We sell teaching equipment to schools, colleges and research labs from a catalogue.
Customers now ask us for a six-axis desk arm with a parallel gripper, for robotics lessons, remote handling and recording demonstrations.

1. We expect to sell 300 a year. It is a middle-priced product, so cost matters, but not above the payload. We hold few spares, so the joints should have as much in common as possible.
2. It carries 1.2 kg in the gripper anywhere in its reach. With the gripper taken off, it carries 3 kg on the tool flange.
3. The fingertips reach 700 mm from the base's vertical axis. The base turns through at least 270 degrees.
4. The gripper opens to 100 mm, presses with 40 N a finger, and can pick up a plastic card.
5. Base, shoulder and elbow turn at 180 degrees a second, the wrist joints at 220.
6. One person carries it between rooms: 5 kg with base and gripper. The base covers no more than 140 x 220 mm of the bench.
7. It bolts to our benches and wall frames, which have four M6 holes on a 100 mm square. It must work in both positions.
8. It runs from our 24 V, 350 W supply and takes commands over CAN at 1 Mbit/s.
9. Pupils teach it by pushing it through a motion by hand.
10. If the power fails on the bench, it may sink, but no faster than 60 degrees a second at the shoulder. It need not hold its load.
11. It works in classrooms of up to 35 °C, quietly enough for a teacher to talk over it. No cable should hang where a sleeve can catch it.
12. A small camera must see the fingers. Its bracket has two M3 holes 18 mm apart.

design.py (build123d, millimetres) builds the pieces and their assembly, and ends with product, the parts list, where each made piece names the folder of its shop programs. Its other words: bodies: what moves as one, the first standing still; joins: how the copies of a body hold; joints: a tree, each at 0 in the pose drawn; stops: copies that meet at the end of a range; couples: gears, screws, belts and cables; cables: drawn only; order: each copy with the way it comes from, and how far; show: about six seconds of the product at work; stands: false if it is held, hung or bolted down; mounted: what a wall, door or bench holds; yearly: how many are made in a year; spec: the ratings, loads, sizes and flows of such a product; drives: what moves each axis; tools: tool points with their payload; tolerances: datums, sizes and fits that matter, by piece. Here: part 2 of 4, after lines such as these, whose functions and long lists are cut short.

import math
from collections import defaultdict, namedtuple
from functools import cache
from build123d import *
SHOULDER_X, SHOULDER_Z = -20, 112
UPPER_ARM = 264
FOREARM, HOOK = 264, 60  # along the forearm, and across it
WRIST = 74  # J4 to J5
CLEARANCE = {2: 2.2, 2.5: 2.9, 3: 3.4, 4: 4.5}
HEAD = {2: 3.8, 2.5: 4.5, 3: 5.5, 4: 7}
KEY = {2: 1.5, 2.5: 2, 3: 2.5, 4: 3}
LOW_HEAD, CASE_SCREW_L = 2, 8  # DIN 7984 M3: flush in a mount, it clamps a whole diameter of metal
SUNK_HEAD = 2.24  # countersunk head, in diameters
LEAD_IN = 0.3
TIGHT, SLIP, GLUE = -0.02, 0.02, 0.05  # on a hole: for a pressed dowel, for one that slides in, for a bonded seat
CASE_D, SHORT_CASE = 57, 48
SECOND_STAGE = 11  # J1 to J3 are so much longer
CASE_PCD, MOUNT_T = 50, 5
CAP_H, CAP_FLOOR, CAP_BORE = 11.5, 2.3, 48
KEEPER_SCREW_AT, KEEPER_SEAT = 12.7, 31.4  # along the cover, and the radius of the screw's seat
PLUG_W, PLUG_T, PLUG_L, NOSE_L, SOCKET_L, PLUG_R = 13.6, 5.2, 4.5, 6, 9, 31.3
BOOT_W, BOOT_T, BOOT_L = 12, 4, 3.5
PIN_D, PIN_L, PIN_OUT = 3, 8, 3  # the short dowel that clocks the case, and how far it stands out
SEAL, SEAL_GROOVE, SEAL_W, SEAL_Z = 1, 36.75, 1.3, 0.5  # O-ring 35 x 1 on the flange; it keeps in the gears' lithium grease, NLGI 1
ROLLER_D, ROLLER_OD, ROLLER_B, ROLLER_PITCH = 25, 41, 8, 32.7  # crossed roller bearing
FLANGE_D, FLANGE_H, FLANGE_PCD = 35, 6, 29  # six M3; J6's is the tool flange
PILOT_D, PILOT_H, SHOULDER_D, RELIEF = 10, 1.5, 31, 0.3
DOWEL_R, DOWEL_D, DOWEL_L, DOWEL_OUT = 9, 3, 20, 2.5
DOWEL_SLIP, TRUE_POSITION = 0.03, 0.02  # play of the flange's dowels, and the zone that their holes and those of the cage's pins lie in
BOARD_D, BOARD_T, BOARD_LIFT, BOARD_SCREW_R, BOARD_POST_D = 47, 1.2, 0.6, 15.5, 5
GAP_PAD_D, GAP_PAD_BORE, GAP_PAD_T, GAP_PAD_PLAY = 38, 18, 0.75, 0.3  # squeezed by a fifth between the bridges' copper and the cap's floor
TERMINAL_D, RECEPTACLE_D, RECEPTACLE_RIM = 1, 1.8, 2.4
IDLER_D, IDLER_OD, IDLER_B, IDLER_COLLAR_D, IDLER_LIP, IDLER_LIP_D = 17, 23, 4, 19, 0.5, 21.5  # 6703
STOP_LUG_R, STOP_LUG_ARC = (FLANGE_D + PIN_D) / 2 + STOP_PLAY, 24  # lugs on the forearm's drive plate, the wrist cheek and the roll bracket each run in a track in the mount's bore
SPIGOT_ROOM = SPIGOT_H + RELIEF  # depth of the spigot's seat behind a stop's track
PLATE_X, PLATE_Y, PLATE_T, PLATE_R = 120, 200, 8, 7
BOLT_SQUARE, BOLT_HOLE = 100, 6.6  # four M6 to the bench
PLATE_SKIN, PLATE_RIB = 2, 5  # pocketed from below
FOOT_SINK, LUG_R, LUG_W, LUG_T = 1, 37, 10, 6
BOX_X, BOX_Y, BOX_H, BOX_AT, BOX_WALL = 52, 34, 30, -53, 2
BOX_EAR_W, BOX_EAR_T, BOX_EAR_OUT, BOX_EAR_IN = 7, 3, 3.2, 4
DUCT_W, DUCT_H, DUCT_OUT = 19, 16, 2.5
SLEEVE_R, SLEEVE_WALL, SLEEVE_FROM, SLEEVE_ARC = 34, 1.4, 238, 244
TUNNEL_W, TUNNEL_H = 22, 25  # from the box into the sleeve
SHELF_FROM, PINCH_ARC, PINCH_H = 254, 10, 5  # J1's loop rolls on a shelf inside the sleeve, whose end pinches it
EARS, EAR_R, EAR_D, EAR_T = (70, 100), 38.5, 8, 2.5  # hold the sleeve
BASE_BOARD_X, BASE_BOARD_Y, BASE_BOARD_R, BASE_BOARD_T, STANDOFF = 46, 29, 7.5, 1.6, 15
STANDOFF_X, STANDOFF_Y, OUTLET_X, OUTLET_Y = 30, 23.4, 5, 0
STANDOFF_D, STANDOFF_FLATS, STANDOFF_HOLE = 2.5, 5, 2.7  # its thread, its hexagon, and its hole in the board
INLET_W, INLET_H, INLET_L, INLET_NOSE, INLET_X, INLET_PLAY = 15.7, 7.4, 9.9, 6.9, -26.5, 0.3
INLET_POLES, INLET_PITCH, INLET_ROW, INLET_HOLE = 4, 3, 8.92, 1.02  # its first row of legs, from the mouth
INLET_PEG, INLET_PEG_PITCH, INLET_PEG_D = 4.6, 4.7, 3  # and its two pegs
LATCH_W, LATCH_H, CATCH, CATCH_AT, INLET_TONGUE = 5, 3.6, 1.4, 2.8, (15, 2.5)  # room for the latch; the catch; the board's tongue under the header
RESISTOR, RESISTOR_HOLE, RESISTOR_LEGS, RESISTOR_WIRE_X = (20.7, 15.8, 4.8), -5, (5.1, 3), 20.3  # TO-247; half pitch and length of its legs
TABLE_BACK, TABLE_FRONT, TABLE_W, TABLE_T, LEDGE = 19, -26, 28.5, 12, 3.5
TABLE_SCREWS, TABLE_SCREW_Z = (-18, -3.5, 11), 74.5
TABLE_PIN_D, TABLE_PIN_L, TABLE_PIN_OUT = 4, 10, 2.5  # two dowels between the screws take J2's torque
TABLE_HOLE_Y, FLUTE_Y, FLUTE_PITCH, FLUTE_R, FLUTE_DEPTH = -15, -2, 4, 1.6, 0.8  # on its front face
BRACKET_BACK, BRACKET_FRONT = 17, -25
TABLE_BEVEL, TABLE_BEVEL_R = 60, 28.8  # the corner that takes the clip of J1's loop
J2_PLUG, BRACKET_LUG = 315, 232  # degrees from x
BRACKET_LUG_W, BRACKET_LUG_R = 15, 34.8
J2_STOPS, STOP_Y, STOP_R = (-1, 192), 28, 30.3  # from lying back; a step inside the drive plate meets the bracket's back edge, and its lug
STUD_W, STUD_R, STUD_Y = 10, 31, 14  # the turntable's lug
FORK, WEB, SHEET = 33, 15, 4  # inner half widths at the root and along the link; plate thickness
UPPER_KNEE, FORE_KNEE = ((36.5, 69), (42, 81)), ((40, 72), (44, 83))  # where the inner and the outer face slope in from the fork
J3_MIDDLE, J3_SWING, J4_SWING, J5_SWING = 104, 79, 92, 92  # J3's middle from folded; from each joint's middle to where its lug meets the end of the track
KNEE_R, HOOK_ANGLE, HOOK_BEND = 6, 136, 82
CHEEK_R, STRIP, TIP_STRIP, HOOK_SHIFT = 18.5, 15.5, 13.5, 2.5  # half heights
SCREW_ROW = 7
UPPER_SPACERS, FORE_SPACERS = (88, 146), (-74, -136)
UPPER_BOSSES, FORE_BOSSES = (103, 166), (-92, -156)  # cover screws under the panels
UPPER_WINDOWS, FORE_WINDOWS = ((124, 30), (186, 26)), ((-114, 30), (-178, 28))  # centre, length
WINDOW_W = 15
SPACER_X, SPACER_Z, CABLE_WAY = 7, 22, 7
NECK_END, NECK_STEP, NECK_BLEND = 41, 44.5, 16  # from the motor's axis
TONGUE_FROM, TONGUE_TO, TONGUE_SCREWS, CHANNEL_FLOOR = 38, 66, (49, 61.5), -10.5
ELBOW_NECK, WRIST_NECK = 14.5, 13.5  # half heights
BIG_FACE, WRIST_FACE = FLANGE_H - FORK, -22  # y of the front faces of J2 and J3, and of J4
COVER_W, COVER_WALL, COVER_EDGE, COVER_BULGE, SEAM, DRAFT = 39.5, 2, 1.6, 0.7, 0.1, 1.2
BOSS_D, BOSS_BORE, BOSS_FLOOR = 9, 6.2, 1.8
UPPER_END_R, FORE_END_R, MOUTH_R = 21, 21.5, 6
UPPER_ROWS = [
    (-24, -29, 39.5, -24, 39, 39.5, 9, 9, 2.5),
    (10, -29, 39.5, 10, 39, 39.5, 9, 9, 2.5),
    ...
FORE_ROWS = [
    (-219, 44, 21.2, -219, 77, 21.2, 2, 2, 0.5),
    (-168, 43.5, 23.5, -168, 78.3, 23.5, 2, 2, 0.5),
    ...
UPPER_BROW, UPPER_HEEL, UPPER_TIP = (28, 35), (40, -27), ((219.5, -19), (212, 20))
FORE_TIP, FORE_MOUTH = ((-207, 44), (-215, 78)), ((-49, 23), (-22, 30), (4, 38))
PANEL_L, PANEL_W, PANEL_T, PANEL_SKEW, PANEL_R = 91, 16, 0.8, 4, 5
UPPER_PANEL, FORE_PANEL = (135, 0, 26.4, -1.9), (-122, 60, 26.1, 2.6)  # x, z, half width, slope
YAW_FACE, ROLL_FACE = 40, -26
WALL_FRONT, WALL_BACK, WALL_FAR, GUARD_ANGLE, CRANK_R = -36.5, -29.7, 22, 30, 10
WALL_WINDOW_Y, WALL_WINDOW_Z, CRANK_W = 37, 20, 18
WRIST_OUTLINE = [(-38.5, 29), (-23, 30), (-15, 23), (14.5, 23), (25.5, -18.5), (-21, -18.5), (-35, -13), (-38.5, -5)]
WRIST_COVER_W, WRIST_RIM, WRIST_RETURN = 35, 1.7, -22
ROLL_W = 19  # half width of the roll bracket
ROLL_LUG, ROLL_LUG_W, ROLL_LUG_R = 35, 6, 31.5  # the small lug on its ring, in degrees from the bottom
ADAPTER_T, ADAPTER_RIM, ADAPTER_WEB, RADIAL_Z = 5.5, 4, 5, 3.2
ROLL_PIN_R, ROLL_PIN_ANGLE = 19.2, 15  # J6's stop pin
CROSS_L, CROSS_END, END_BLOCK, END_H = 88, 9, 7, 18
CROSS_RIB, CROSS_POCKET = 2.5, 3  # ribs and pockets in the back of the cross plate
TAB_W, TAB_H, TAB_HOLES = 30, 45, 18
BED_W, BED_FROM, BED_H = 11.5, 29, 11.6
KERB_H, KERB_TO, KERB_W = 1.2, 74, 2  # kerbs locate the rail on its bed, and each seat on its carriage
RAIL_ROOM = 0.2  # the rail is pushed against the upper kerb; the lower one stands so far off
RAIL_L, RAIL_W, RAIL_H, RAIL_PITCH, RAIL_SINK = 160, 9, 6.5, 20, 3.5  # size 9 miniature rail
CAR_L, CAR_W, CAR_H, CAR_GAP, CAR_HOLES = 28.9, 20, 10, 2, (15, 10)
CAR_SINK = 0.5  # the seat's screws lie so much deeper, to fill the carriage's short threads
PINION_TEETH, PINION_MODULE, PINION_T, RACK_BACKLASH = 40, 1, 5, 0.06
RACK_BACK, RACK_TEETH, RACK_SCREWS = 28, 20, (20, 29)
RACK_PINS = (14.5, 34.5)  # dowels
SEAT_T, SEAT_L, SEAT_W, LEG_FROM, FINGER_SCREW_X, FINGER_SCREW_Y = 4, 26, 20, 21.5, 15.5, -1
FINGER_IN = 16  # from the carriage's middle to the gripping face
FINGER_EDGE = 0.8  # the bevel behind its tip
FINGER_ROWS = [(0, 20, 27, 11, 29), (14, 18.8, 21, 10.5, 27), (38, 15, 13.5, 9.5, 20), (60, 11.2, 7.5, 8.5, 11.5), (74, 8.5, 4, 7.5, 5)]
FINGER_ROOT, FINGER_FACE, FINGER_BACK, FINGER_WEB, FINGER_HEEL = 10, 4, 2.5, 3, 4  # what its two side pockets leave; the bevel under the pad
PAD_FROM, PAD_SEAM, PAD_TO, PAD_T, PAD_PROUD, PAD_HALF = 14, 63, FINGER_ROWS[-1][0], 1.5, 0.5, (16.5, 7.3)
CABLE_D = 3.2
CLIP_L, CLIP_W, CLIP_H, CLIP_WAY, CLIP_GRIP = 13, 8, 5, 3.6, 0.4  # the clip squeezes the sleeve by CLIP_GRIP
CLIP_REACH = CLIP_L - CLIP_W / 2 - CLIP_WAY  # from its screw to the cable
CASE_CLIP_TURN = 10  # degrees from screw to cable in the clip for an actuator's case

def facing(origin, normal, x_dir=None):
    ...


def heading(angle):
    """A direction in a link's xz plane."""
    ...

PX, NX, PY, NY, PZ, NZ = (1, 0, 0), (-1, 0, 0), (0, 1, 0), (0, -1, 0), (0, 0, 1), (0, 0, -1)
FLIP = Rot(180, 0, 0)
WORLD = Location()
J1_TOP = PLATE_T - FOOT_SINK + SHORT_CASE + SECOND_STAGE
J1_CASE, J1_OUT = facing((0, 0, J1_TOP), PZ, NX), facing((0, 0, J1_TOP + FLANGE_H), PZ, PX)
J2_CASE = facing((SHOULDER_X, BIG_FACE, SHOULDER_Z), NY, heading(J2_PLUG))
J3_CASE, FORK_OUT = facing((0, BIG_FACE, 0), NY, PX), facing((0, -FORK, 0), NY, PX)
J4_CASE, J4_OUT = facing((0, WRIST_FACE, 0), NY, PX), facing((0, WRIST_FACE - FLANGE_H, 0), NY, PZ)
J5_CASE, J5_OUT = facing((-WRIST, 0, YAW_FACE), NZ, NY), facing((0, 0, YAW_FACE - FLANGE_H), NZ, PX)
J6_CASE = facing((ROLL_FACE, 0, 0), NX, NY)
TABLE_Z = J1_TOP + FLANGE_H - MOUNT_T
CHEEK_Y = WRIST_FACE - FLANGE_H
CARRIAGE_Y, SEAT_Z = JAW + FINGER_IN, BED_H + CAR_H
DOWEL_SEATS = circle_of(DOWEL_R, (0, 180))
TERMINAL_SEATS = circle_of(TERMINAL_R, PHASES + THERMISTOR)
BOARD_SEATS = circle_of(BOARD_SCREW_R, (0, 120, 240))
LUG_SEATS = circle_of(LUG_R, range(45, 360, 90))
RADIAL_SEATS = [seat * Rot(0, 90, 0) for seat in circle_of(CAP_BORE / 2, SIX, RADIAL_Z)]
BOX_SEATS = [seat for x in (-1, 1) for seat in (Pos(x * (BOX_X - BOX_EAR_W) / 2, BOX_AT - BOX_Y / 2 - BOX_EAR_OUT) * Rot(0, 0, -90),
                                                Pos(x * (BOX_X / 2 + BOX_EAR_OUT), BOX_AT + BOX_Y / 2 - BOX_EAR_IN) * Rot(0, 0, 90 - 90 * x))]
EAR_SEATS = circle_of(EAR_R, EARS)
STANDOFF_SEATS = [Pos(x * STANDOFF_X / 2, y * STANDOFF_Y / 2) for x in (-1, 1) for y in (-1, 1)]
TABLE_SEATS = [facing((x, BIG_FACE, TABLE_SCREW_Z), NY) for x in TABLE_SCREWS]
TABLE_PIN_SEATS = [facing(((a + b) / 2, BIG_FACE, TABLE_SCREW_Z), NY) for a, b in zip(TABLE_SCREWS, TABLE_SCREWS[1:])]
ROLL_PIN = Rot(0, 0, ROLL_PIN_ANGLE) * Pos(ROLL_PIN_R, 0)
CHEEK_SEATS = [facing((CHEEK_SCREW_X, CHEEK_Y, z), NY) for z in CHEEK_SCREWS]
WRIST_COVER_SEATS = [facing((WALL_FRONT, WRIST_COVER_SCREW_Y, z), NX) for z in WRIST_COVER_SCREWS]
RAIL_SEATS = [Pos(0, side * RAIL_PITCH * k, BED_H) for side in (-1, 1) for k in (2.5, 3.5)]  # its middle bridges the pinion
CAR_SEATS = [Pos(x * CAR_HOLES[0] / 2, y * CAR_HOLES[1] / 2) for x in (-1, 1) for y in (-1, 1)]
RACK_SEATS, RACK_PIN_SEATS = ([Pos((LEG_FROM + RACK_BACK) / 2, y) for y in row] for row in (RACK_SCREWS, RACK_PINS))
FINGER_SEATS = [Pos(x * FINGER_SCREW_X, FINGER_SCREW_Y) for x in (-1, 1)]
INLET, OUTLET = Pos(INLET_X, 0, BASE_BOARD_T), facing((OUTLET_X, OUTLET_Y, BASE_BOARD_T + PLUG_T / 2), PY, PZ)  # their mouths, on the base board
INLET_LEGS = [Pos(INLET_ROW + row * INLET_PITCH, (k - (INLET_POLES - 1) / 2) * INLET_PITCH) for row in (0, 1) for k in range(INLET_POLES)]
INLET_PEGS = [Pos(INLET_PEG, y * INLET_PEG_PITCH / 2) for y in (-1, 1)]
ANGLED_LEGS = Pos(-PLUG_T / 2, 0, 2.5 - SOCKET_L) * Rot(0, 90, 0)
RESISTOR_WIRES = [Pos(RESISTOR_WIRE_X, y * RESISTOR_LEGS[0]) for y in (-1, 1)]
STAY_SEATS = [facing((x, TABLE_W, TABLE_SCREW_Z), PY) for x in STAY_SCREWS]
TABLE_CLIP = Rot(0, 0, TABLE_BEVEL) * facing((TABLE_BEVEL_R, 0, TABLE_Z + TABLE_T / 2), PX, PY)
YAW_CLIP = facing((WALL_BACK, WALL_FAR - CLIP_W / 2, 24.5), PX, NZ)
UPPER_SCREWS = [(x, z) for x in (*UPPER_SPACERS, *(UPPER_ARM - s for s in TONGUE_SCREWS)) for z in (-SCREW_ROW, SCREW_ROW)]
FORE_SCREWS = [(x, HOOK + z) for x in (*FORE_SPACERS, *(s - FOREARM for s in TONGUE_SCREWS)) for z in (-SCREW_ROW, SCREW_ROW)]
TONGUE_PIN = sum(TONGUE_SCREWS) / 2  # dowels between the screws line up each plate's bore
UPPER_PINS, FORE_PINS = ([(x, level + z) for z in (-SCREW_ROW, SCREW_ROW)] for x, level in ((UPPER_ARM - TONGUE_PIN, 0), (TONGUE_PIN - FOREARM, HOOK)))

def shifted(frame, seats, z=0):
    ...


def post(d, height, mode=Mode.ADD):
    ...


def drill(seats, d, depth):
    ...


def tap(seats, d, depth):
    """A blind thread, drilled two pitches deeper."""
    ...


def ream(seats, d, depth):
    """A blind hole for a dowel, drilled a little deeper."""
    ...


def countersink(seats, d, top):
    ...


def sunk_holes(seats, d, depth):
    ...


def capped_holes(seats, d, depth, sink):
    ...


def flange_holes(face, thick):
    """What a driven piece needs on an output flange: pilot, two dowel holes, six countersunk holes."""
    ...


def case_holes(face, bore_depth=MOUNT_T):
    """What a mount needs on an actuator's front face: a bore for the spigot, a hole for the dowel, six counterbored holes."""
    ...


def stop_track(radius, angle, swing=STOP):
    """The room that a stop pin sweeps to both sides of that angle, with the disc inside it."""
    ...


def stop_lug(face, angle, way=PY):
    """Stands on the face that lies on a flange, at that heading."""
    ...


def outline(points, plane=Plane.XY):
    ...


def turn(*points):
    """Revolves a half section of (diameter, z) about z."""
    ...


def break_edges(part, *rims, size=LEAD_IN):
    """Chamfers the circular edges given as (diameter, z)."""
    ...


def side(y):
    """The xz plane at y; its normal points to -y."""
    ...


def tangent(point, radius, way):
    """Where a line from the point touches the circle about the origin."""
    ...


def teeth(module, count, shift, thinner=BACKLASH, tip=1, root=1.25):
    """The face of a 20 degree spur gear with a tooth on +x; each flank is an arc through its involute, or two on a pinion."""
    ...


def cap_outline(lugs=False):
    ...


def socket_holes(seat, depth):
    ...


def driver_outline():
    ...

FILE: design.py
def make_driver_board():
    with BuildPart() as part:
        extrude(driver_outline(), BOARD_T, PZ)
        drill(shifted(WORLD, BOARD_SEATS, BOARD_T), CLEARANCE[2], BOARD_T)
        drill(shifted(WORLD, TERMINAL_SEATS, BOARD_T), RECEPTACLE_D + 0.1, BOARD_T)
        socket_holes(Pos(PLUG_R, 0, BOARD_T), BOARD_T)
    return part.part


def make_thermal_pad():
    """Leads the bridges' heat into the cap, whose three posts locate it. The silicone is a ceramic-filled gap filler of 3 W/m K"""
    with BuildPart() as part:
        with BuildSketch():
            Circle(GAP_PAD_D / 2)
            Circle(GAP_PAD_BORE / 2, mode=Mode.SUBTRACT)
            with Locations(*(seat * Pos(BOARD_POST_D / 2, 0) for seat in BOARD_SEATS)):
                SlotCenterToCenter(BOARD_POST_D, BOARD_POST_D + 2 * GAP_PAD_PLAY, mode=Mode.SUBTRACT)
        extrude(amount=GAP_PAD_T)
    return part.part


# ---------------------------------------------------------------- base and shoulder
def plate_pockets():
    solid = BOX_X + 2 * BOX_EAR_OUT + 6
    with BuildSketch() as sketch:
        Rectangle(PLATE_X - 2 * PLATE_RIB, PLATE_Y - 2 * PLATE_RIB)
        with GridLocations(1, BOLT_SQUARE, 1, 2):
            Rectangle(PLATE_X, 2 * BOLT_HOLE, mode=Mode.SUBTRACT)
        Rectangle(solid, BOLT_SQUARE, mode=Mode.SUBTRACT)
        with Locations((0, BOX_AT)):
            Rectangle(solid, BOX_Y + 2 * (BOX_EAR_OUT + PLATE_RIB), mode=Mode.SUBTRACT)
        fillet(sketch.vertices(), 5.5)
    return sketch.sketch


def make_base_plate():
    with BuildPart() as part:
        with BuildSketch():
            RectangleRounded(PLATE_X, PLATE_Y, PLATE_R)
        extrude(amount=PLATE_T)
        chamfer(part.edges().group_by(Axis.Z)[-1], LEAD_IN)
        extrude(plate_pockets(), PLATE_T - PLATE_SKIN, PZ, mode=Mode.SUBTRACT)
        with BuildSketch(Plane.XY.offset(PLATE_T)):  # locates and clocks the foot
            add(Rot(0, 0, 180) * cap_outline())
            offset(amount=0.1)
        extrude(amount=-FOOT_SINK, mode=Mode.SUBTRACT)
        chamfer([e for e in part.edges().group_by(Axis.Z)[-1] if abs(e.center().X) < PLATE_X / 3 and abs(e.center().Y) < PLATE_X / 3], LEAD_IN)
        drill(shifted(J1_CASE, BOARD_SEATS, -SHORT_CASE - SECOND_STAGE), CLEARANCE[3], 1)  # room for the tips of the board's screws
        with GridLocations(BOLT_SQUARE, BOLT_SQUARE, 2, 2):
            Hole(BOLT_HOLE / 2)
        drill(shifted(WORLD, LUG_SEATS, PLATE_T), 4, PLATE_T)
        drill(shifted(Pos(0, BOX_AT), STANDOFF_SEATS, PLATE_T), STANDOFF_D, PLATE_T)
        drill(shifted(WORLD, [Pos(RESISTOR_HOLE, BOX_AT), *EAR_SEATS, *BOX_SEATS], PLATE_T), 3, PLATE_T)
    return part.part


INLET_Z = STANDOFF + BASE_BOARD_T
GALLERY_R, SHELF_Z = SLEEVE_R - SLEEVE_WALL, TUNNEL_H + SLEEVE_WALL


def sleeve_band(inner, low, high, start, end=SLEEVE_FROM + SLEEVE_ARC):
    """Revolves a band inside the sleeve's wall, from one angle to the other."""
    revolve(outline([(inner, low), (GALLERY_R, low), (GALLERY_R, high), (inner, high)], Plane.XZ.rotated((0, 0, start))), Axis.Z, end - start)


def make_sleeve():
    """Guides the loop that rolls round J1 between its wall and the case, and comes out at the top."""
    top, inside, mouth = J1_TOP - PLATE_T, CASE_D / 2 + 0.3, BOX_AT + BOX_Y / 2 + 0.3
    with BuildPart() as part:
        with BuildSketch(Plane.XZ.rotated((0, 0, SLEEVE_FROM))):
            with Locations((GALLERY_R, 0)):
                Rectangle(SLEEVE_WALL, top, align=Align.MIN)
            fillet(vertices().group_by(Axis.X)[-1].sort_by(Axis.Y)[-1], SLEEVE_WALL - 0.2)
        revolve(axis=Axis.Z, revolution_arc=SLEEVE_ARC)
        with Locations((0, mouth, 0)):
            Box(TUNNEL_W + 2 * BOX_WALL, -mouth - inside, TUNNEL_H + BOX_WALL, align=(Align.CENTER, Align.MIN, Align.MIN))
        with BuildSketch():
            with Locations(*(seat * Pos(-EAR_D / 2, 0) for seat in EAR_SEATS)):
                SlotCenterToCenter(EAR_D, EAR_D)
        extrude(amount=EAR_T)
        post(2 * GALLERY_R, top, Mode.SUBTRACT)
        sleeve_band(inside, TUNNEL_H, SHELF_Z, SHELF_FROM)
        sleeve_band(CASE_D / 2 + CABLE_D - CLIP_GRIP, SHELF_Z, SHELF_Z + PINCH_H, SLEEVE_FROM + SLEEVE_ARC - PINCH_ARC)
        with Locations((0, mouth, 0)):
            Box(TUNNEL_W, -mouth, 2 * TUNNEL_H, mode=Mode.SUBTRACT)
        with Locations(*LUG_SEATS):
            Box(2 * LUG_W, LUG_W + 3, 2 * (LUG_T + 5), mode=Mode.SUBTRACT)
        drill(shifted(WORLD, EAR_SEATS, EAR_T), CLEARANCE[3], EAR_T)
    return part.part


def make_connector_box():
    """Screwed down from above, so that it lifts off the base board and its fuse with the arm in place."""
    with BuildPart() as part:
        with Locations((0, BOX_AT, BOX_H / 2)):
            Box(BOX_X, BOX_Y, BOX_H)
        fillet([e for e in part.edges() if e.center().Z > 1], 1)
        with Locations((-BOX_X / 2, BOX_AT, DUCT_H / 2)):
            Box(2 * DUCT_OUT, DUCT_W, DUCT_H)
        with Locations((0, BOX_AT, (BOX_H - BOX_WALL) / 2)):
            Box(BOX_X - 2 * BOX_WALL, BOX_Y - 2 * BOX_WALL, BOX_H - BOX_WALL, mode=Mode.SUBTRACT)
        with Locations((0, BOX_AT + BOX_Y / 2, 0)):
            Box(TUNNEL_W, 3 * BOX_WALL, 2 * TUNNEL_H, mode=Mode.SUBTRACT)
        with BuildSketch():
            with Locations(*BOX_SEATS):
                Circle(BOX_EAR_W / 2)
                Rectangle(BOX_EAR_OUT + 1, BOX_EAR_W, align=(Align.MAX, Align.CENTER))
                Circle(CLEARANCE[3] / 2, mode=Mode.SUBTRACT)
        extrude(amount=BOX_EAR_T)
        with Locations((INLET_X - INLET_PLAY, BOX_AT, 0)):  # the duct is hollow, so that the inlet passes up it as the box comes down
            Box(2 * BOX_WALL, INLET_W + 2 * INLET_PLAY, INLET_Z + INLET_H + INLET_PLAY, align=(Align.MIN, Align.CENTER, Align.MIN), mode=Mode.SUBTRACT)
            Box(2 * BOX_WALL, LATCH_W, INLET_Z + INLET_H + LATCH_H, align=(Align.MIN, Align.CENTER, Align.MIN), mode=Mode.SUBTRACT)
        with Locations((OUTLET_X, BOX_AT + OUTLET_Y + PLUG_L + BOOT_L + 0.2, INLET_Z + 1)):  # this fork keeps the outlet's plug home
            Box(BOOT_W, BOX_WALL, BOX_H - INLET_Z - 2, align=(Align.CENTER, Align.MIN, Align.MIN))
            Box(CABLE_D + 0.2, BOX_WALL, CABLE_D + 0.2, align=(Align.CENTER, Align.MIN, Align.MIN), mode=Mode.SUBTRACT)
    return part.part


def make_base_board():
    wide, out = INLET_TONGUE
    with BuildPart() as part:
        with BuildSketch():
            RectangleRounded(BASE_BOARD_X, BASE_BOARD_Y, BASE_BOARD_R)
            RectangleRounded(BASE_BOARD_X / 2 + out, wide, 1, align=(Align.MAX, Align.CENTER))
            with Locations(*STANDOFF_SEATS):
                Circle(STANDOFF_HOLE / 2, mode=Mode.SUBTRACT)
            with Locations(*RESISTOR_WIRES):
                Circle(0.6, mode=Mode.SUBTRACT)
        extrude(amount=BASE_BOARD_T)
        drill(shifted(INLET, INLET_LEGS), INLET_HOLE, BASE_BOARD_T)
        drill(shifted(INLET, INLET_PEGS), INLET_PEG_D, BASE_BOARD_T)
        socket_holes(OUTLET * ANGLED_LEGS, BASE_BOARD_T)
    return part.part


def make_turntable():
    with BuildPart() as part:
        with BuildSketch(Plane.XY.offset(TABLE_Z)):
            with Locations((TABLE_FRONT, BIG_FACE - MOUNT_T)):
                Rectangle(TABLE_BACK - TABLE_FRONT, TABLE_W - BIG_FACE + MOUNT_T, align=Align.MIN)
            with Locations(Rot(0, 0, TABLE_BEVEL) * Pos(TABLE_BEVEL_R, 0)):
                Rectangle(CASE_D, CASE_D, align=(Align.MIN, Align.CENTER), mode=Mode.SUBTRACT)
            with Locations((-STUD_R, STUD_Y)):
                Rectangle(STUD_R + TABLE_FRONT, STUD_W, align=(Align.MIN, Align.CENTER))
            fillet([v for v in vertices() if v.X < TABLE_FRONT + 0.1], 1.6)
            with Locations((TABLE_FRONT + FLUTE_DEPTH - FLUTE_R, FLUTE_Y)), GridLocations(1, FLUTE_PITCH, 1, 3):
                Circle(FLUTE_R, mode=Mode.SUBTRACT)
        extrude(amount=TABLE_T)
        with Locations((0, BIG_FACE, TABLE_Z + LEDGE)):  # the bracket stands in this rebate
            Box(2 * CASE_D, 2 * MOUNT_T, TABLE_T, align=(Align.CENTER, Align.MAX, Align.MIN), mode=Mode.SUBTRACT)
        drill([J1_OUT], FLANGE_D + 0.6, MOUNT_T)
        extrude(Pos(0, 0, J1_TOP) * stop_track(CASE_PCD / 2, 0), PIN_OUT + RELIEF, PZ, mode=Mode.SUBTRACT)  # J1's dowel is its stop pin
        flange_holes(J1_OUT, TABLE_T - MOUNT_T)
        tap(TABLE_SEATS, 4, 8.1)
        tap(STAY_SEATS, 4, 7.6)
        ream(TABLE_PIN_SEATS, TABLE_PIN_D + TIGHT, TABLE_PIN_L - TABLE_PIN_OUT)
        tap([facing((x, y, TABLE_Z + TABLE_T / 2), NX) for x, y in ((-STUD_R, STUD_Y), (TABLE_FRONT, TABLE_HOLE_Y))], 3, 4)
        tap([TABLE_CLIP], 3, 5.8)
    return part.part


BRACKET_TOUCH = tangent((BRACKET_BACK - SHOULDER_X, TABLE_SCREW_Z - SHOULDER_Z), CASE_D / 2, 1)  # where its back edge leaves the round head


def make_shoulder_bracket():
    foot, touch = TABLE_Z + LEDGE, BRACKET_TOUCH
    with BuildPart() as part:
        with BuildSketch(side(BIG_FACE)):
            Polygon((BRACKET_FRONT, foot), (BRACKET_BACK, foot), (BRACKET_BACK, TABLE_SCREW_Z), (SHOULDER_X + touch[0], SHOULDER_Z + touch[1]), (BRACKET_FRONT, SHOULDER_Z), align=None)
            with Locations((SHOULDER_X, SHOULDER_Z)):
                Circle(CASE_D / 2)
                Rectangle(BRACKET_LUG_R, BRACKET_LUG_W, BRACKET_LUG, align=(Align.MIN, Align.CENTER))
            fillet([v for v in vertices() if abs(math.hypot(v.X - SHOULDER_X, v.Y - SHOULDER_Z) - CASE_D / 2) < 1e-3 and v.Y < SHOULDER_Z - 1], 1.6)
        extrude(amount=MOUNT_T)
        case_holes(J2_CASE)
        drill(shifted(WORLD, TABLE_SEATS, MOUNT_T), CLEARANCE[4], MOUNT_T)
        ream([seat * FLIP for seat in TABLE_PIN_SEATS], TABLE_PIN_D + SLIP, TABLE_PIN_OUT + 0.2)
    return part.part


def make_case_clip():
    """Holds a cable along an actuator's case."""
    axis = Pos(0, 0, -CASE_D / 2)
    with BuildPart() as part:
        with BuildSketch(Plane.XZ):
            with Locations((-CLIP_W / 2, CLIP_H)):
                Rectangle(CLIP_L + 1, 2 * CLIP_H, align=(Align.MIN, Align.MAX))
            fillet(vertices().group_by(Axis.Y)[-1], 1.5)
            with Locations((0, -CASE_D / 2)):
                Circle(CASE_D / 2, mode=Mode.SUBTRACT)
        extrude(amount=CLIP_W / 2, both=True)
        with Locations(axis * Rot(0, CASE_CLIP_TURN, 0)):
            Box(CLIP_WAY, CLIP_W, CASE_D + 2 * (CABLE_D - CLIP_GRIP), mode=Mode.SUBTRACT)
        capped_holes([Pos(0, 0, CLIP_H)], 2, CLIP_H + 1, CLIP_H + CASE_D / 2 - KEEPER_SEAT)
    return part.part


def make_cable_clip():
    with BuildPart() as part:
        with Locations((-CLIP_W / 2, 0, 0)):
            Box(CLIP_L, CLIP_W, CLIP_H, align=(Align.MIN, Align.CENTER, Align.MIN))
        fillet(part.edges().filter_by(Axis.Y).group_by(Axis.Z)[-1], 1.5)
        with Locations((CLIP_REACH, 0, 0)):
            Box(CLIP_WAY, CLIP_W, 2 * (CABLE_D - CLIP_GRIP), mode=Mode.SUBTRACT)
        drill([Pos(0, 0, CLIP_H)], CLEARANCE[3], CLIP_H)
        drill([Pos(0, 0, CLIP_H)], HEAD[3] + 0.7, 2)
    return part.part

# ---------------------------------------------------------------- upper arm and forearm
def cranked(knee, angle, hand, inner=FORK):
    """A wide band of plate that steps in from the fork to the web, square to the given heading. The joint's torque twists the knee, so it is twice as thick."""
    (leave, meet), (fall, foot) = knee
    leave += (meet - leave) * (FORK - inner) / (FORK - WEB)
    with BuildSketch(Plane((0, 0, 0), heading(angle), heading(angle).cross(Vector(0, hand, 0)))) as band:
        Polygon((-300, inner), (leave, inner), (meet, WEB), (300, WEB), (300, WEB + SHEET), (foot, WEB + SHEET), (fall, FORK + SHEET), (-300, FORK + SHEET), align=None)
        fillet([v for v in vertices() if abs(v.X) < 200], KNEE_R)
    return extrude(band.sketch, 300, both=True, mode=Mode.PRIVATE)


def upper_outline():
    half = [(0, CHEEK_R), (UPPER_KNEE[1][0], CHEEK_R), (UPPER_SPACERS[0], STRIP), (UPPER_ARM - NECK_STEP, TIP_STRIP)]
    with BuildSketch() as sketch:
        Polygon(*((x, -z) for x, z in half), *half[::-1], align=None)
        Circle(CHEEK_R)
        for x, length in UPPER_WINDOWS:
            with Locations((x, 0)):
                SlotOverall(length, WINDOW_W, mode=Mode.SUBTRACT)
    return sketch.sketch


def fore_outline():
    along, end = Vector(1, 0).rotate(Axis.Z, HOOK_ANGLE), NECK_STEP - FOREARM
    inner, outer = along.rotate(Axis.Z, 90) * (STRIP - HOOK_SHIFT), along.rotate(Axis.Z, -90) * (STRIP + HOOK_SHIFT)
    level = lambda start, z: start + along * ((z - start.Y) / along.Y)
    with BuildSketch() as sketch:
        Polygon(outer, level(outer, HOOK + TIP_STRIP), (end, HOOK + TIP_STRIP), (end, HOOK - TIP_STRIP), inner + along * HOOK_BEND, inner, align=None)
        Circle(CHEEK_R)
        fillet([v for v in vertices() if v.X > end + 1], KNEE_R)
        for x, length in FORE_WINDOWS:
            with Locations((x, HOOK)):
                SlotOverall(length, WINDOW_W, mode=Mode.SUBTRACT)
    return sketch.sketch


def bracket_room():
    """What the shoulder bracket sweeps on the upper arm's drive plate, from stop to stop."""
    back = math.degrees(math.atan2(BRACKET_TOUCH[1], BRACKET_TOUCH[0]))
    with BuildSketch() as sketch:
        Circle(STOP_R)
        Rectangle(CASE_D, 2 * CASE_D, back - J2_STOPS[0])
        with Locations(Rot(0, 0, BRACKET_LUG - J2_STOPS[1]) * Pos(0, -BRACKET_LUG_W / 2)):
            Rectangle(CASE_D, CASE_D, align=Align.MIN)
    return sketch.sketch


def mount_outline(half):
    """A motor mount's ring, with its neck on +x."""
    with BuildSketch() as sketch:
        Circle(CASE_D / 2)
        Rectangle(NECK_STEP, 2 * half, align=(Align.MIN, Align.CENTER))
        fillet([v for v in vertices() if 0 < v.X < CASE_D / 2], NECK_BLEND)
    return sketch.sketch


def side_plate(shape, knee, angle, screws, pins, bosses, hand, room=None):
    """hand -1: on the actuator's flange; +1: on the idler bearing. A step round the room is the joint's stop."""
    out = (0, hand, 0)
    seats = lambda spots: [facing((x, hand * (WEB + SHEET), z), out) for x, z in spots]
    with BuildPart() as part:
        extrude(Plane.XZ * shape, 2 * FORK, both=True)
        add(cranked(knee, angle, hand, STOP_Y if room else FORK), mode=Mode.INTERSECT)
        if room:
            extrude(side(-FORK) * room, FORK, PY, mode=Mode.SUBTRACT)
        sunk_holes(seats(screws), 3, SHEET)
        drill(seats(pins), PIN_D + SLIP, SHEET)
        drill(seats(bosses), 3, SHEET)
        if hand < 0:
            flange_holes(FORK_OUT, SHEET)
        else:
            mouth = [facing((0, FORK, 0), NY)]
            drill(mouth, IDLER_LIP_D, SHEET)
            drill(mouth, IDLER_OD + GLUE, SHEET - IDLER_LIP)
            countersink(mouth, IDLER_OD + GLUE, IDLER_OD + GLUE + 2 * LEAD_IN)
    return part.part


UPPER_FIXINGS, FORE_FIXINGS = [(x, 0) for x in UPPER_BOSSES], [(x, HOOK) for x in FORE_BOSSES]


def make_upper_drive_plate():
    return side_plate(upper_outline(), UPPER_KNEE, 0, UPPER_SCREWS, UPPER_PINS, UPPER_FIXINGS, -1, bracket_room())


def make_upper_idler_plate():
    return side_plate(upper_outline(), UPPER_KNEE, 0, UPPER_SCREWS, UPPER_PINS, UPPER_FIXINGS, 1)


def make_fore_drive_plate():
    plate = side_plate(fore_outline(), FORE_KNEE, HOOK_ANGLE, FORE_SCREWS, FORE_PINS, FORE_FIXINGS, -1)
    with BuildPart() as part:
        add(plate)
        stop_lug(side(-FORK), HOOK_ANGLE)
    return part.part


def make_fore_idler_plate():
    return side_plate(fore_outline(), FORE_KNEE, HOOK_ANGLE, FORE_SCREWS, FORE_PINS, FORE_FIXINGS, 1)


def web_seats(xs):
    return [facing((x, hand * WEB, z), (0, hand, 0)) for hand in (-1, 1) for x in xs for z in (-SCREW_ROW, SCREW_ROW)]


def make_spacer():
    with BuildPart() as part:
        Box(SPACER_X, 2 * WEB, SPACER_Z)
        with BuildSketch(Plane.YZ):
            SlotOverall(2 * WEB - 10, CABLE_WAY)
        extrude(amount=SPACER_X, both=True, mode=Mode.SUBTRACT)
        tap(web_seats([0]), 3, 6.8)
        drill([Pos(0, 0, SPACER_Z / 2)], 3, SPACER_Z / 2)
    return part.part


# The tracks of the three lugs: the heading of the middle, and the angle to each end.
ELBOW_TRACK, WRIST_TRACK = (HOOK_ANGLE + 180 - J3_MIDDLE, J3_SWING + STOP_LUG_ARC / 2), (180, J4_SWING + STOP_LUG_ARC / 2)
YAW_TRACK = (180, J5_SWING + STOP_LUG_ARC / 2)


def motor_mount(case, half, track):
    """A ring on the actuator's front face, with a neck whose tongue lies between the side plates."""
    face = case.position.Y
    with BuildPart() as part:
        extrude(side(face) * mount_outline(half), MOUNT_T, NY)
        with BuildSketch(Plane.XY):
            Polygon((CASE_D / 2 + 1, face), (NECK_STEP, face), (NECK_STEP, -WEB), (TONGUE_TO, -WEB), (TONGUE_TO, WEB), (TONGUE_FROM, WEB), (TONGUE_FROM, CHANNEL_FLOOR), (CASE_D / 2 + 1, CHANNEL_FLOOR), align=None)
        extrude(amount=half, both=True)
        chamfer(part.edges().filter_by(Axis.Z).group_by(Axis.Y)[0].sort_by(Axis.X)[-1], NECK_STEP - NECK_END)
        with Locations((TONGUE_FROM, CHANNEL_FLOOR, 0)):  # the harness runs in this channel
            Box(TONGUE_TO, 2 * WEB, CABLE_WAY, align=(Align.MIN, Align.MIN, Align.CENTER), mode=Mode.SUBTRACT)
        case_holes(case, SPIGOT_ROOM)
        extrude(case * stop_track(STOP_LUG_R, *track), MOUNT_T, NY, mode=Mode.SUBTRACT)
        tap(web_seats(TONGUE_SCREWS), 3, 6.8)
        ream(web_seats([TONGUE_PIN]), PIN_D + TIGHT, PIN_L - PIN_OUT)
    return part.part


def make_elbow_mount():
    return motor_mount(J3_CASE, ELBOW_NECK, ELBOW_TRACK)


def make_wrist_mount():
    return motor_mount(J4_CASE, WRIST_NECK, WRIST_TRACK)


def evenly(rows, count):
    """Rows at even steps, on curves that pass through the given ones and never overshoot them."""
    steps = [math.hypot(b[0] + b[3] - a[0] - a[3], b[1] + b[4] - a[1] - a[4]) for a, b in zip(rows, rows[1:])]
    rates = [[(v - u) / h for u, v in zip(a, b)] for a, b, h in zip(rows, rows[1:], steps)]
    slopes = [rates[0], *([2 * p * q / (p + q) if p * q > 0 else 0 for p, q in zip(a, b)] for a, b in zip(rates, rates[1:])), rates[-1]]
    for i in range(count):
        s, k = i * sum(steps) / (count - 1), 0
        while k < len(steps) - 1 and s > steps[k]:
            s, k = s - steps[k], k + 1
        t, h = s / steps[k], steps[k]
        yield [(1 + 2 * t) * (1 - t) ** 2 * a + t * (1 - t) ** 2 * h * p + t * t * (3 - 2 * t) * b + t * t * (t - 1) * h * q for a, b, p, q in zip(rows[k], rows[k + 1], slopes[k], slopes[k + 1])]


def cover_section(row, wall):
    """Half the outline across a link: flat underside, full flank, bevelled and crowned back, all with draft from the seam."""
    x0, z0, w0, x1, z1, w1, across, down, crown = row
    low, high = Vector(x0, 0, z0), Vector(x1, 0, z1)
    h, up, ease, lean = (high - low).length, (high - low).normalized(), 0.65 * wall, w1 * math.tan(math.radians(DRAFT))
    spot = lambda u, w: low + up * u - Vector(0, w, 0)
    seam = -1 - wall
    under = [spot(h + lean - wall, seam), spot(wall - lean, seam), spot(wall, w0 - COVER_EDGE - ease), spot(COVER_EDGE + ease, w0 - wall)]
    shoulder, brow = spot(h - down - ease, w1 - wall), spot(h - crown - wall, w1 - across - ease)
    flank = (under[-1] + shoulder) / 2 - Vector(0, COVER_BULGE, 0)
    bevel = (shoulder + brow) / 2 + (up - Vector(0, 1, 0)) * 0.07 * (brow - shoulder).length
    back = spot(h + lean / 2 - wall - crown / 4, (w1 - across - ease + seam) / 2)
    arcs = [(under[-1], flank, shoulder), (shoulder, bevel, brow), (brow, back, under[0])]
    return Wire([*(Edge.make_line(a, b) for a, b in zip(under, under[1:])), *(Edge.make_three_point_arc(*points) for points in arcs)])


def flowing(rows, wall):
    return Solid.make_loft([cover_section(row, wall) for row in evenly(rows, 36)])


def panel_plane(x, z, half, slope):
    """The floor of a near panel's recess."""
    return Plane((x, PANEL_T - half, z), Vector(PX).rotate(Axis.Z, -slope), Vector(NY).rotate(Axis.Z, -slope))


def panel_outline(grow=0):
    x, z, skew = PANEL_L / 2 + grow, PANEL_W / 2 + grow, PANEL_SKEW / 2
    with BuildSketch() as sketch:
        Polygon((skew - x, -z), (x + skew, -z), (x - skew, z), (-x - skew, z), align=None)
        fillet([v for v in vertices() if v.X * v.Y > 0], PANEL_R)
    return sketch.sketch


def make_panel():
    """Hides a cover's two screws."""
    with BuildPart() as part:
        extrude(panel_outline(), PANEL_T, PZ)
    return part.part


def drafted(shape, y, depth, grow=0, taper=DRAFT):
    """An outline in xz, grown by so much at y, that narrows on its way along y."""
    faces = [side(y + way) * offset(shape, grow - abs(way) * math.tan(math.radians(taper)), kind=Kind.INTERSECTION, mode=Mode.PRIVATE).face() for way in (0, depth)]
    return Solid.make_loft([face.outer_wire() for face in faces], ruled=True)


def cover_forms(rows, end_r, corners, beyond, tip, mouth, panel, bosses):
    """The near half of a link's cover as five solids: its outside, its room, the mouth between the cheeks, the bosses, and the panel's recess with the screw holes."""
    with BuildSketch() as reach:
        Polygon(tangent(corners[0], end_r, 1), (0, 0), tangent(corners[1], end_r, -1), corners[1], *beyond, corners[0], align=None)
        Circle(end_r)
    depth, lean = COVER_W + COVER_BULGE + 0.1, FORK * math.tan(math.radians(DRAFT))
    way, ahead = (Vector(*tip[1]) - Vector(*tip[0])) * 2, Vector(math.copysign(COVER_W, tip[0][0]), 0)
    low, high = Vector(*tip[0]) - way, Vector(*tip[1]) + way
    end = drafted(outline([low, high, high + ahead, low + ahead]), -depth, 2 * depth, lean / 2)
    with BuildPart() as outside:
        add(drafted(reach.sketch, -SEAM, SEAM - depth, lean + 0.1))
        chamfer(outside.edges().group_by(Axis.Y)[0], COVER_EDGE + 0.4)
        add(flowing(rows, 0), mode=Mode.INTERSECT)
        add(end, mode=Mode.SUBTRACT)
    with BuildPart() as room:
        add(flowing(rows, COVER_WALL))
        add(drafted(reach.sketch, 1, -1 - depth, lean + 0.2 - COVER_WALL), mode=Mode.INTERSECT)
        add(end, mode=Mode.SUBTRACT)
    plane, seats = panel_plane(*panel), [facing((x, -WEB - SHEET, z), NY) for x, z in bosses]
    with BuildPart() as posts:
        extrude(plane.offset(-0.2) * panel_outline(COVER_WALL - 0.5), COVER_WALL - 0.3, -plane.z_dir)  # keeps the wall even behind the recess
        for seat in seats:
            tall = -plane.to_local_coords(seat.position).Z - 0.5
            with Locations(seat):
                Cone(BOSS_D / 2, BOSS_D / 2 + 0.15, tall, align=(Align.CENTER, Align.CENTER, Align.MIN))
    with BuildPart() as recess:
        extrude(plane * panel_outline(0.2), 2 * COVER_WALL, plane.z_dir)
        with Locations(*seats):
            post(CLEARANCE[3], BOSS_FLOOR)
            with Locations((0, 0, BOSS_FLOOR)):
                Cone(BOSS_BORE / 2, BOSS_BORE / 2 + 0.15, 3 * COVER_WALL, align=(Align.CENTER, Align.CENTER, Align.MIN))
    with BuildPart() as gap:
        add(drafted(outline(mouth), 1, -1 - FORK, lean))
        fillet(gap.edges().group_by(Axis.Y)[0], MOUTH_R)
    return outside.part, room.part, gap.part, posts.part, recess.part


def cover(outside, room, mouth, posts, recess):
    with BuildPart() as part:
        add(outside)
        add(room, mode=Mode.SUBTRACT)
        add(mouth, mode=Mode.SUBTRACT)
        add(posts)
        add(recess, mode=Mode.SUBTRACT)
    return part.part


@cache
def upper_cover_forms():
    mouth = [(-40, -40), (UPPER_HEEL[0] + 4, -40), (UPPER_HEEL[0] + 4, 0), (UPPER_BROW[0], 20), (UPPER_BROW[0] + 1, 45), (-40, 45)]
    return cover_forms(UPPER_ROWS, UPPER_END_R, (UPPER_BROW, UPPER_HEEL), [(UPPER_ARM, -60), (UPPER_ARM, 90)], UPPER_TIP, mouth, UPPER_PANEL, UPPER_FIXINGS)


@cache
def fore_cover_forms():
    mouth = [(-70, 10), *FORE_MOUTH, (40, 45), (40, -40), (-70, -40)]
    return cover_forms(FORE_ROWS, FORE_END_R, ((-28, 1), (5, 52)), [(-20, 120), (-FOREARM, 120), (-FOREARM, 1)], FORE_TIP, mouth, FORE_PANEL, FORE_FIXINGS)


@cache
def make_upper_cover_near():
    return cover(*upper_cover_forms())


@cache
def make_fore_cover_near():
    return cover(*fore_cover_forms())


def make_upper_cover_far():
    with BuildPart() as part:
        add(mirror(make_upper_cover_near(), Plane.XZ, mode=Mode.PRIVATE))
    return part.part


def make_fore_cover_far():
    with BuildPart() as part:
        add(mirror(make_fore_cover_near(), Plane.XZ, mode=Mode.PRIVATE))
    return part.part


# ---------------------------------------------------------------- wrist
def wrist_outline(inset):
    with BuildSketch() as sketch:
        Polygon(*WRIST_OUTLINE[::-1], align=None)
        if inset:
            offset(amount=-inset, kind=Kind.INTERSECTION)
        fillet(vertices(), 1.5)
    return sketch.sketch


def make_wrist_cheek():
    with BuildPart() as part:
        extrude(side(CHEEK_Y) * wrist_outline(WRIST_RIM + 0.3), SHEET, NY)
        stop_lug(side(CHEEK_Y), WRIST_TRACK[0])
        flange_holes(J4_OUT, SHEET)
        sunk_holes(shifted(WORLD, CHEEK_SEATS, SHEET), 3, SHEET)
    return part.part


def make_wrist_cover():
    front = WRIST_OUTLINE[0][0]
    with BuildPart() as part:
        extrude(side(CHEEK_Y - 0.3) * wrist_outline(0), WRIST_COVER_W + CHEEK_Y - 0.3, NY)
        chamfer(part.edges().group_by(Axis.Y)[0], 1.2)
        extrude(side(CHEEK_Y) * wrist_outline(WRIST_RIM), SHEET + 0.3, NY, mode=Mode.SUBTRACT)
        with Locations((front, CHEEK_Y - 1, WRIST_OUTLINE[-1][1] + 2)):  # the return that is screwed to the bracket
            Box(WALL_FRONT - front, WRIST_RETURN - CHEEK_Y + 1, WRIST_OUTLINE[0][1] - WRIST_OUTLINE[-1][1] - 4, align=Align.MIN)
        drill(shifted(WORLD, WRIST_COVER_SEATS, WALL_FRONT - front), CLEARANCE[2.5], WALL_FRONT - front)
    return part.part


def make_yaw_bracket():
    """A wall round the front of J4, cranked forward into the ring that holds J5."""
    under, nose = YAW_FACE - MOUNT_T, -WRIST - CASE_D / 2
    with BuildPart() as part:
        with BuildSketch(Plane.XZ):
            Polygon((WALL_BACK, 0), (WALL_BACK, YAW_FACE), (nose, YAW_FACE), (nose, under), (WALL_FRONT, under), (WALL_FRONT, 0), align=None)
            fillet([v for v in vertices() if abs(v.Y - under) < 1e-3 and v.X > -WRIST], CRANK_R)
            fillet([v for v in vertices() if abs(v.Y - YAW_FACE) < 1e-3 and v.X > -WRIST], CRANK_R + MOUNT_T)
        extrude(amount=CASE_D, both=True)
        guard = outline([(WALL_FRONT, CHEEK_Y), (WALL_BACK, CHEEK_Y), (WALL_BACK, WALL_FAR), (WALL_FRONT, WALL_FAR)])
        with BuildSketch():
            with Locations((-WRIST, 0)):
                Circle(CASE_D / 2)
            Polygon((-WRIST, -CRANK_W), (WALL_FRONT - CRANK_R, -CRANK_W), (WALL_FRONT - 3, CHEEK_Y), (0, CHEEK_Y), (0, WALL_FAR), (-WRIST, WALL_FAR), align=None)
            fillet([v for v in vertices() if -WRIST < v.X < WALL_FRONT - CRANK_R + 0.1 and abs(v.Y) > 1], 5.2)
        extrude(amount=CASE_D, both=True, mode=Mode.INTERSECT)
        revolve(guard, Axis((0, 0, 0), NY), GUARD_ANGLE)
        with BuildSketch(Plane.YZ):  # J6's plug swings through this window
            RectangleRounded(WALL_WINDOW_Y, WALL_WINDOW_Z, 3.5)
        extrude(amount=WALL_FRONT - 1, mode=Mode.SUBTRACT)
        case_holes(J5_CASE, SPIGOT_ROOM)
        extrude(Pos(-WRIST, 0, YAW_FACE) * stop_track(STOP_LUG_R, *YAW_TRACK), MOUNT_T, NZ, mode=Mode.SUBTRACT)
        tap(CHEEK_SEATS, 3, 6.8)
        drill(WRIST_COVER_SEATS, 2.5, WALL_BACK - WALL_FRONT)
        drill([YAW_CLIP], 3, WALL_BACK - WALL_FRONT + 1)
    return part.part


def make_roll_bracket():
    top = YAW_FACE - FLANGE_H
    with BuildPart() as part:
        with BuildSketch(Plane.YZ.offset(ROLL_FACE)):
            Circle(CASE_D / 2)
            Rectangle(2 * ROLL_W, top, align=(Align.CENTER, Align.MIN))
            fillet([v for v in vertices() if 1 < v.Y < top - 1], 6.5)
            with Locations(Rot(0, 0, ROLL_LUG - 90) * Pos(ROLL_LUG_R / 2, 0)):
                RectangleRounded(ROLL_LUG_R, ROLL_LUG_W, 1)
            fillet([v for v in vertices() if v.Y < -1 and abs(math.hypot(v.X, v.Y) - CASE_D / 2) < 1e-3], 1.6)
        extrude(amount=-MOUNT_T)
        with BuildSketch(Plane.XY.offset(top)):
            Circle(ROLL_W)
            Rectangle(-ROLL_FACE, 2 * ROLL_W, align=(Align.MAX, Align.CENTER))
        extrude(amount=-MOUNT_T)
        stop_lug(Plane.XY.offset(top), YAW_TRACK[0], PZ)
        case_holes(J6_CASE, SPIGOT_ROOM)
        extrude(J6_CASE * stop_track(ROLL_PIN_R, ROLL_PIN_ANGLE), MOUNT_T, NX, mode=Mode.SUBTRACT)
        flange_holes(J5_OUT, MOUNT_T)
    return part.part


def make_tool_adapter():
    outside = CAP_BORE - 0.04
    with BuildPart() as part:
        post(outside, ADAPTER_T)
        break_edges(part, (outside, 0), (outside, ADAPTER_T))
        drill([Pos(0, 0, ADAPTER_T)], CAP_BORE - 2 * ADAPTER_RIM, ADAPTER_T - ADAPTER_WEB)
        flange_holes(WORLD, ADAPTER_WEB)
        drill([ROLL_PIN * FLIP], PIN_D + TIGHT, ADAPTER_T)
        tap([Rot(0, 0, 90) * seat for seat in RADIAL_SEATS], 2.5, 6.3)
    return part.part


# ---------------------------------------------------------------- gripper
def cross_wings():
    touch = tangent((CROSS_END, CROSS_L - END_BLOCK), CASE_D / 2, -1)
    quarter = [touch, (CROSS_END, CROSS_L - END_BLOCK), (CROSS_END, CROSS_L)]
    half = quarter + [(-x, y) for x, y in quarter[::-1]]
    return outline(half + [(-x, -y) for x, y in half])


def cross_pockets():
    """In the back of each wing, on both sides of the rib under the rail."""
    with BuildSketch() as sketch:
        add(cross_wings())
        offset(amount=-CROSS_RIB, kind=Kind.INTERSECTION)
        Circle(CASE_D / 2 + CROSS_RIB, mode=Mode.SUBTRACT)
        Rectangle(2 * CROSS_RIB, 2 * CROSS_L, mode=Mode.SUBTRACT)
        Rectangle(2 * CROSS_L, 2 * (CROSS_L - 2 * END_BLOCK), mode=Mode.INTERSECT)
        fillet(vertices(), 1.6)
    return sketch.sketch


def make_cross_plate():
    with BuildPart() as part:
        with BuildSketch():
            add(cross_wings())
            Circle(CASE_D / 2)
            with Locations((-TAB_H / 2, 0)):  # takes a camera
                RectangleRounded(TAB_H, TAB_W, 4)
            fillet([v for v in vertices() if abs(abs(v.Y) - TAB_W / 2) < 1e-3 and -CASE_D / 2 < v.X < 0], 3.2)
        extrude(amount=MOUNT_T)
        for way in (Rot(0, 0, 0), Rot(0, 0, 180)):
            with Locations(way * Pos(0, BED_FROM)):
                Box(BED_W, CROSS_L - BED_FROM, BED_H, align=(Align.CENTER, Align.MIN, Align.MIN))
            with Locations(way * Pos(0, BED_FROM, BED_H)):
                Box(BED_W, KERB_TO - BED_FROM, KERB_H, align=(Align.CENTER, Align.MIN, Align.MIN))
            with Locations(way * Pos(0, CROSS_L)):  # stops the carriage
                Box(2 * CROSS_END, END_BLOCK, END_H, align=(Align.CENTER, Align.MAX, Align.MIN))
        with Locations((RAIL_ROOM / 2, 0, BED_H)):
            Box(RAIL_W + RAIL_ROOM, 2 * KERB_TO, KERB_H, align=(Align.CENTER, Align.CENTER, Align.MIN), mode=Mode.SUBTRACT)
        fillet([e for e in part.edges().filter_by(Axis.Z) if abs(abs(e.center().X) - BED_W / 2) < 1e-3 and abs(abs(e.center().Y) - CROSS_L + END_BLOCK) < 1e-3], 3.2)
        extrude(cross_pockets(), CROSS_POCKET, PZ, mode=Mode.SUBTRACT)
        case_holes(WORLD)
        drill(RAIL_SEATS, 3, BED_H)
        drill([Pos(5 - TAB_H, y * TAB_HOLES / 2, MOUNT_T) for y in (-1, 1)], 3, MOUNT_T)
    return part.part


def make_pinion():
    with BuildPart() as part:
        extrude(teeth(PINION_MODULE, PINION_TEETH, 0, RACK_BACKLASH), PINION_T, PZ)
        flange_holes(WORLD, PINION_T)
        break_edges(part, (PILOT_D, 0))
        countersink([seat * FLIP for seat in DOWEL_SEATS], DOWEL_D + DOWEL_SLIP, DOWEL_D + 2 * LEAD_IN)
    return part.part


RACK_PITCH, RACK_LINE = math.pi * PINION_MODULE, PINION_MODULE * PINION_TEETH / 2
RACK_FROM = CARRIAGE_Y - 17.5 * RACK_PITCH  # from the carriage's middle; a gap meets the pinion's tooth


def make_rack():
    flank = lambda depth: RACK_PITCH / 4 + RACK_BACKLASH / 2 - depth * math.tan(math.radians(20))
    with BuildPart() as part:
        with BuildSketch():
            with Locations((RACK_LINE - PINION_MODULE, RACK_FROM)):
                Rectangle(RACK_BACK - RACK_LINE + PINION_MODULE, RACK_TEETH * RACK_PITCH, align=Align.MIN)
            with Locations(*((RACK_LINE, RACK_FROM + (k + 0.5) * RACK_PITCH) for k in range(RACK_TEETH))):
                Polygon(*((d, way * flank(d)) for d, way in ((1.25, -1), (1.25, 1), (-1.1, 1), (-1.1, -1))), align=None, mode=Mode.SUBTRACT)
        extrude(amount=PINION_T)
        drill(shifted(WORLD, RACK_SEATS, PINION_T), 3, PINION_T)
        drill(shifted(WORLD, RACK_PIN_SEATS, PINION_T), PIN_D + SLIP, PINION_T)
    return part.part


LEG_H = SEAT_Z - FLANGE_H - PINION_T


def make_finger_seat():
    start, end = RACK_PINS[0] - 3.5, RACK_PINS[1] + 3.5
    with BuildPart() as part:
        with BuildSketch():
            Polygon((-SEAT_W, -SEAT_L / 2), (SEAT_W, -SEAT_L / 2), (SEAT_W, -2), (RACK_BACK, SEAT_L / 2 - 3), (RACK_BACK, end), (LEG_FROM, end), (LEG_FROM, SEAT_L / 2), (-SEAT_W, SEAT_L / 2), align=None)
            fillet(vertices(), 1.6)
        extrude(amount=SEAT_T)
        with BuildSketch():  # reaches down to the rack
            with Locations(((LEG_FROM + RACK_BACK) / 2, (start + end) / 2)):
                RectangleRounded(RACK_BACK - LEG_FROM, end - start, 1.6)
        extrude(amount=-LEG_H)
        with Locations((-CAR_W / 2, 0, 0)):  # takes the teeth's thrust
            Box(KERB_W, CAR_L / 2, KERB_H, align=(Align.MAX, Align.CENTER, Align.MAX))
        ream([Pos(0, 0, -LEG_H) * seat * FLIP for seat in RACK_PIN_SEATS], PIN_D + TIGHT, PIN_L - PIN_OUT)
        drill(shifted(WORLD, CAR_SEATS, SEAT_T), CLEARANCE[3], SEAT_T)
        countersink(shifted(WORLD, CAR_SEATS, SEAT_T), CLEARANCE[3], SUNK_HEAD * 3 + 2 * CAR_SINK)
        drill(shifted(WORLD, RACK_SEATS, SEAT_T), CLEARANCE[3], SEAT_T + LEG_H)
        drill(shifted(WORLD, FINGER_SEATS, SEAT_T), CLEARANCE[3], SEAT_T)
    return part.part


def pad_outline(low, high, grow=0):
    """In the gripping face: across the finger, and up from the seat."""
    half = lambda z: PAD_HALF[0] + (PAD_HALF[1] - PAD_HALF[0]) * (z - PAD_FROM) / (PAD_TO - PAD_FROM) + grow
    return [(-half(low), low - grow), (half(low), low - grow), (half(high), high + grow), (-half(high), high + grow)]


GRIP_Y = FINGER_IN - PAD_PROUD


def make_finger():
    with BuildPart() as part:
        for z, half, flank, ridge, thick in FINGER_ROWS:
            with BuildSketch(Plane.XY.offset(z)):
                Polygon((half, GRIP_Y), (-half, GRIP_Y), (-half, GRIP_Y - flank), (-ridge, GRIP_Y - thick), (ridge, GRIP_Y - thick), (half, GRIP_Y - flank), align=None)
        loft()
        chamfer([e for e in part.edges().group_by(Axis.Z)[-1] if e.center().Y < GRIP_Y - FINGER_ROWS[-1][2]], FINGER_EDGE)
        extrude(outline(pad_outline(PAD_FROM, PAD_TO, 0.2), side(FINGER_IN - PAD_T)), PAD_T, PY, mode=Mode.SUBTRACT)
        drill([seat * FLIP for seat in FINGER_SEATS], 4, 7)
        extrude(outline([(GRIP_Y, 0), (GRIP_Y, PAD_FROM - 1), (GRIP_Y - FINGER_HEEL, 0)], Plane.YZ), SEAT_W, both=True, mode=Mode.SUBTRACT)
        back = [(GRIP_Y + FINGER_BACK - thick, max(z, FINGER_ROOT)) for z, *_, thick in FINGER_ROWS if z != FINGER_ROWS[1][0]]
        for way in (-1, 1):
            with BuildSketch(Plane.YZ.offset(way * FINGER_WEB / 2)):
                Polygon((GRIP_Y, FINGER_ROOT), *back[::-1], align=None)
                with Locations((GRIP_Y - FINGER_FACE, 0)):
                    Rectangle(2 * FINGER_FACE, 2 * PAD_TO, align=Align.MIN, mode=Mode.SUBTRACT)
                fillet(vertices().group_by(Axis.Y)[0], 2)
            extrude(amount=way * SEAT_W, mode=Mode.SUBTRACT)
    return part.part


def make_finger_pad():
    with BuildPart() as part:
        extrude(outline(pad_outline(PAD_FROM, PAD_SEAM)), PAD_T, PZ)
    return part.part


def make_tip_pad():
    """Meets its fellow when the jaws shut, and so picks up a card."""
    with BuildPart() as part:
        extrude(outline(pad_outline(PAD_SEAM + 0.4, PAD_TO)), PAD_T, PZ)
    return part.part


# ---------------------------------------------------------------- bought parts
def screw(standard, d, length):
    """ISO 4762 cap, DIN 7984 low cap, ISO 10642 countersunk or ISO 7380 button head."""
    tip = [(d, 0.1 * d - length), (0.8 * d, -length), (0, -length)]
    with BuildPart() as part:
        if standard in ("ISO4762", "DIN7984"):
            top, key = (d, KEY[d]) if standard == "ISO4762" else (LOW_HEAD, KEY[d] - 0.5)
            turn((0, top), (0.92 * HEAD[d], top), (HEAD[d], 0.9 * top), (HEAD[d], 0), (d, 0), *tip)
        elif standard == "ISO10642":
            top, key = 0, KEY[d] - 0.5
            turn((0, 0), (SUNK_HEAD * d, 0), (d, d * (1 - SUNK_HEAD) / 2), *tip)
        else:
            top, key = 0.55 * d, 0.65 * d
            turn((0, top), (d, top), (1.6 * d, 0.6 * top), (1.9 * d, 0.15 * top), (1.9 * d, 0), (d, 0), *tip)
        with BuildSketch(Plane.XY.offset(top)):
            RegularPolygon(key / 2, 6, major_radius=False)
        extrude(amount=-0.45 * d, mode=Mode.SUBTRACT)
    return part.part


def dowel(d, length):
    with BuildPart() as part:
        post(d, length)
        chamfer(part.edges().filter_by(GeomType.CIRCLE), LEAD_IN)
    return part.part


def bush(bore, outside, length, lead):
    with BuildPart() as part:
        post(outside, length)
        chamfer(part.edges().filter_by(GeomType.CIRCLE), lead, lead * math.tan(math.radians(20)), reference=part.faces().filter_by(GeomType.CYLINDER)[0])
        post(bore, length, Mode.SUBTRACT)
        break_edges(part, (bore, 0), (bore, length), size=0.1 * (outside - bore))
        with Locations((0, -outside / 2, 0)):  # the joint of the strip
            Box(0.1 + 0.008 * outside, outside, 3 * length, mode=Mode.SUBTRACT)
    return part.part


def ring(outside, bore, height):
    with BuildPart() as part:
        post(outside, height)
        post(bore, height, Mode.SUBTRACT)
        chamfer(part.edges().filter_by(GeomType.CIRCLE), 0.2)
    return part.part

def roller_ring(outer):
    """A ring of the crossed roller bearing; the inner one carries the rollers as a ridge."""
    seat, gap, mid, vee = (ROLLER_OD, ROLLER_PITCH + 0.5, ROLLER_B / 2, 2.1) if outer else (ROLLER_D, ROLLER_PITCH - 0.5, ROLLER_B / 2, 2.1)
    with BuildPart() as part:
        turn((seat, 0), (gap, 0), (gap, mid - vee), (gap + 2 * vee, mid), (gap, mid + vee), (gap, ROLLER_B), (seat, ROLLER_B))
        break_edges(part, (seat, 0), (seat, ROLLER_B), size=0.4)
    return part.part


def make_seal():
    with BuildPart() as part:
        Torus((FLANGE_D + SEAL) / 2, SEAL / 2)
    return part.part
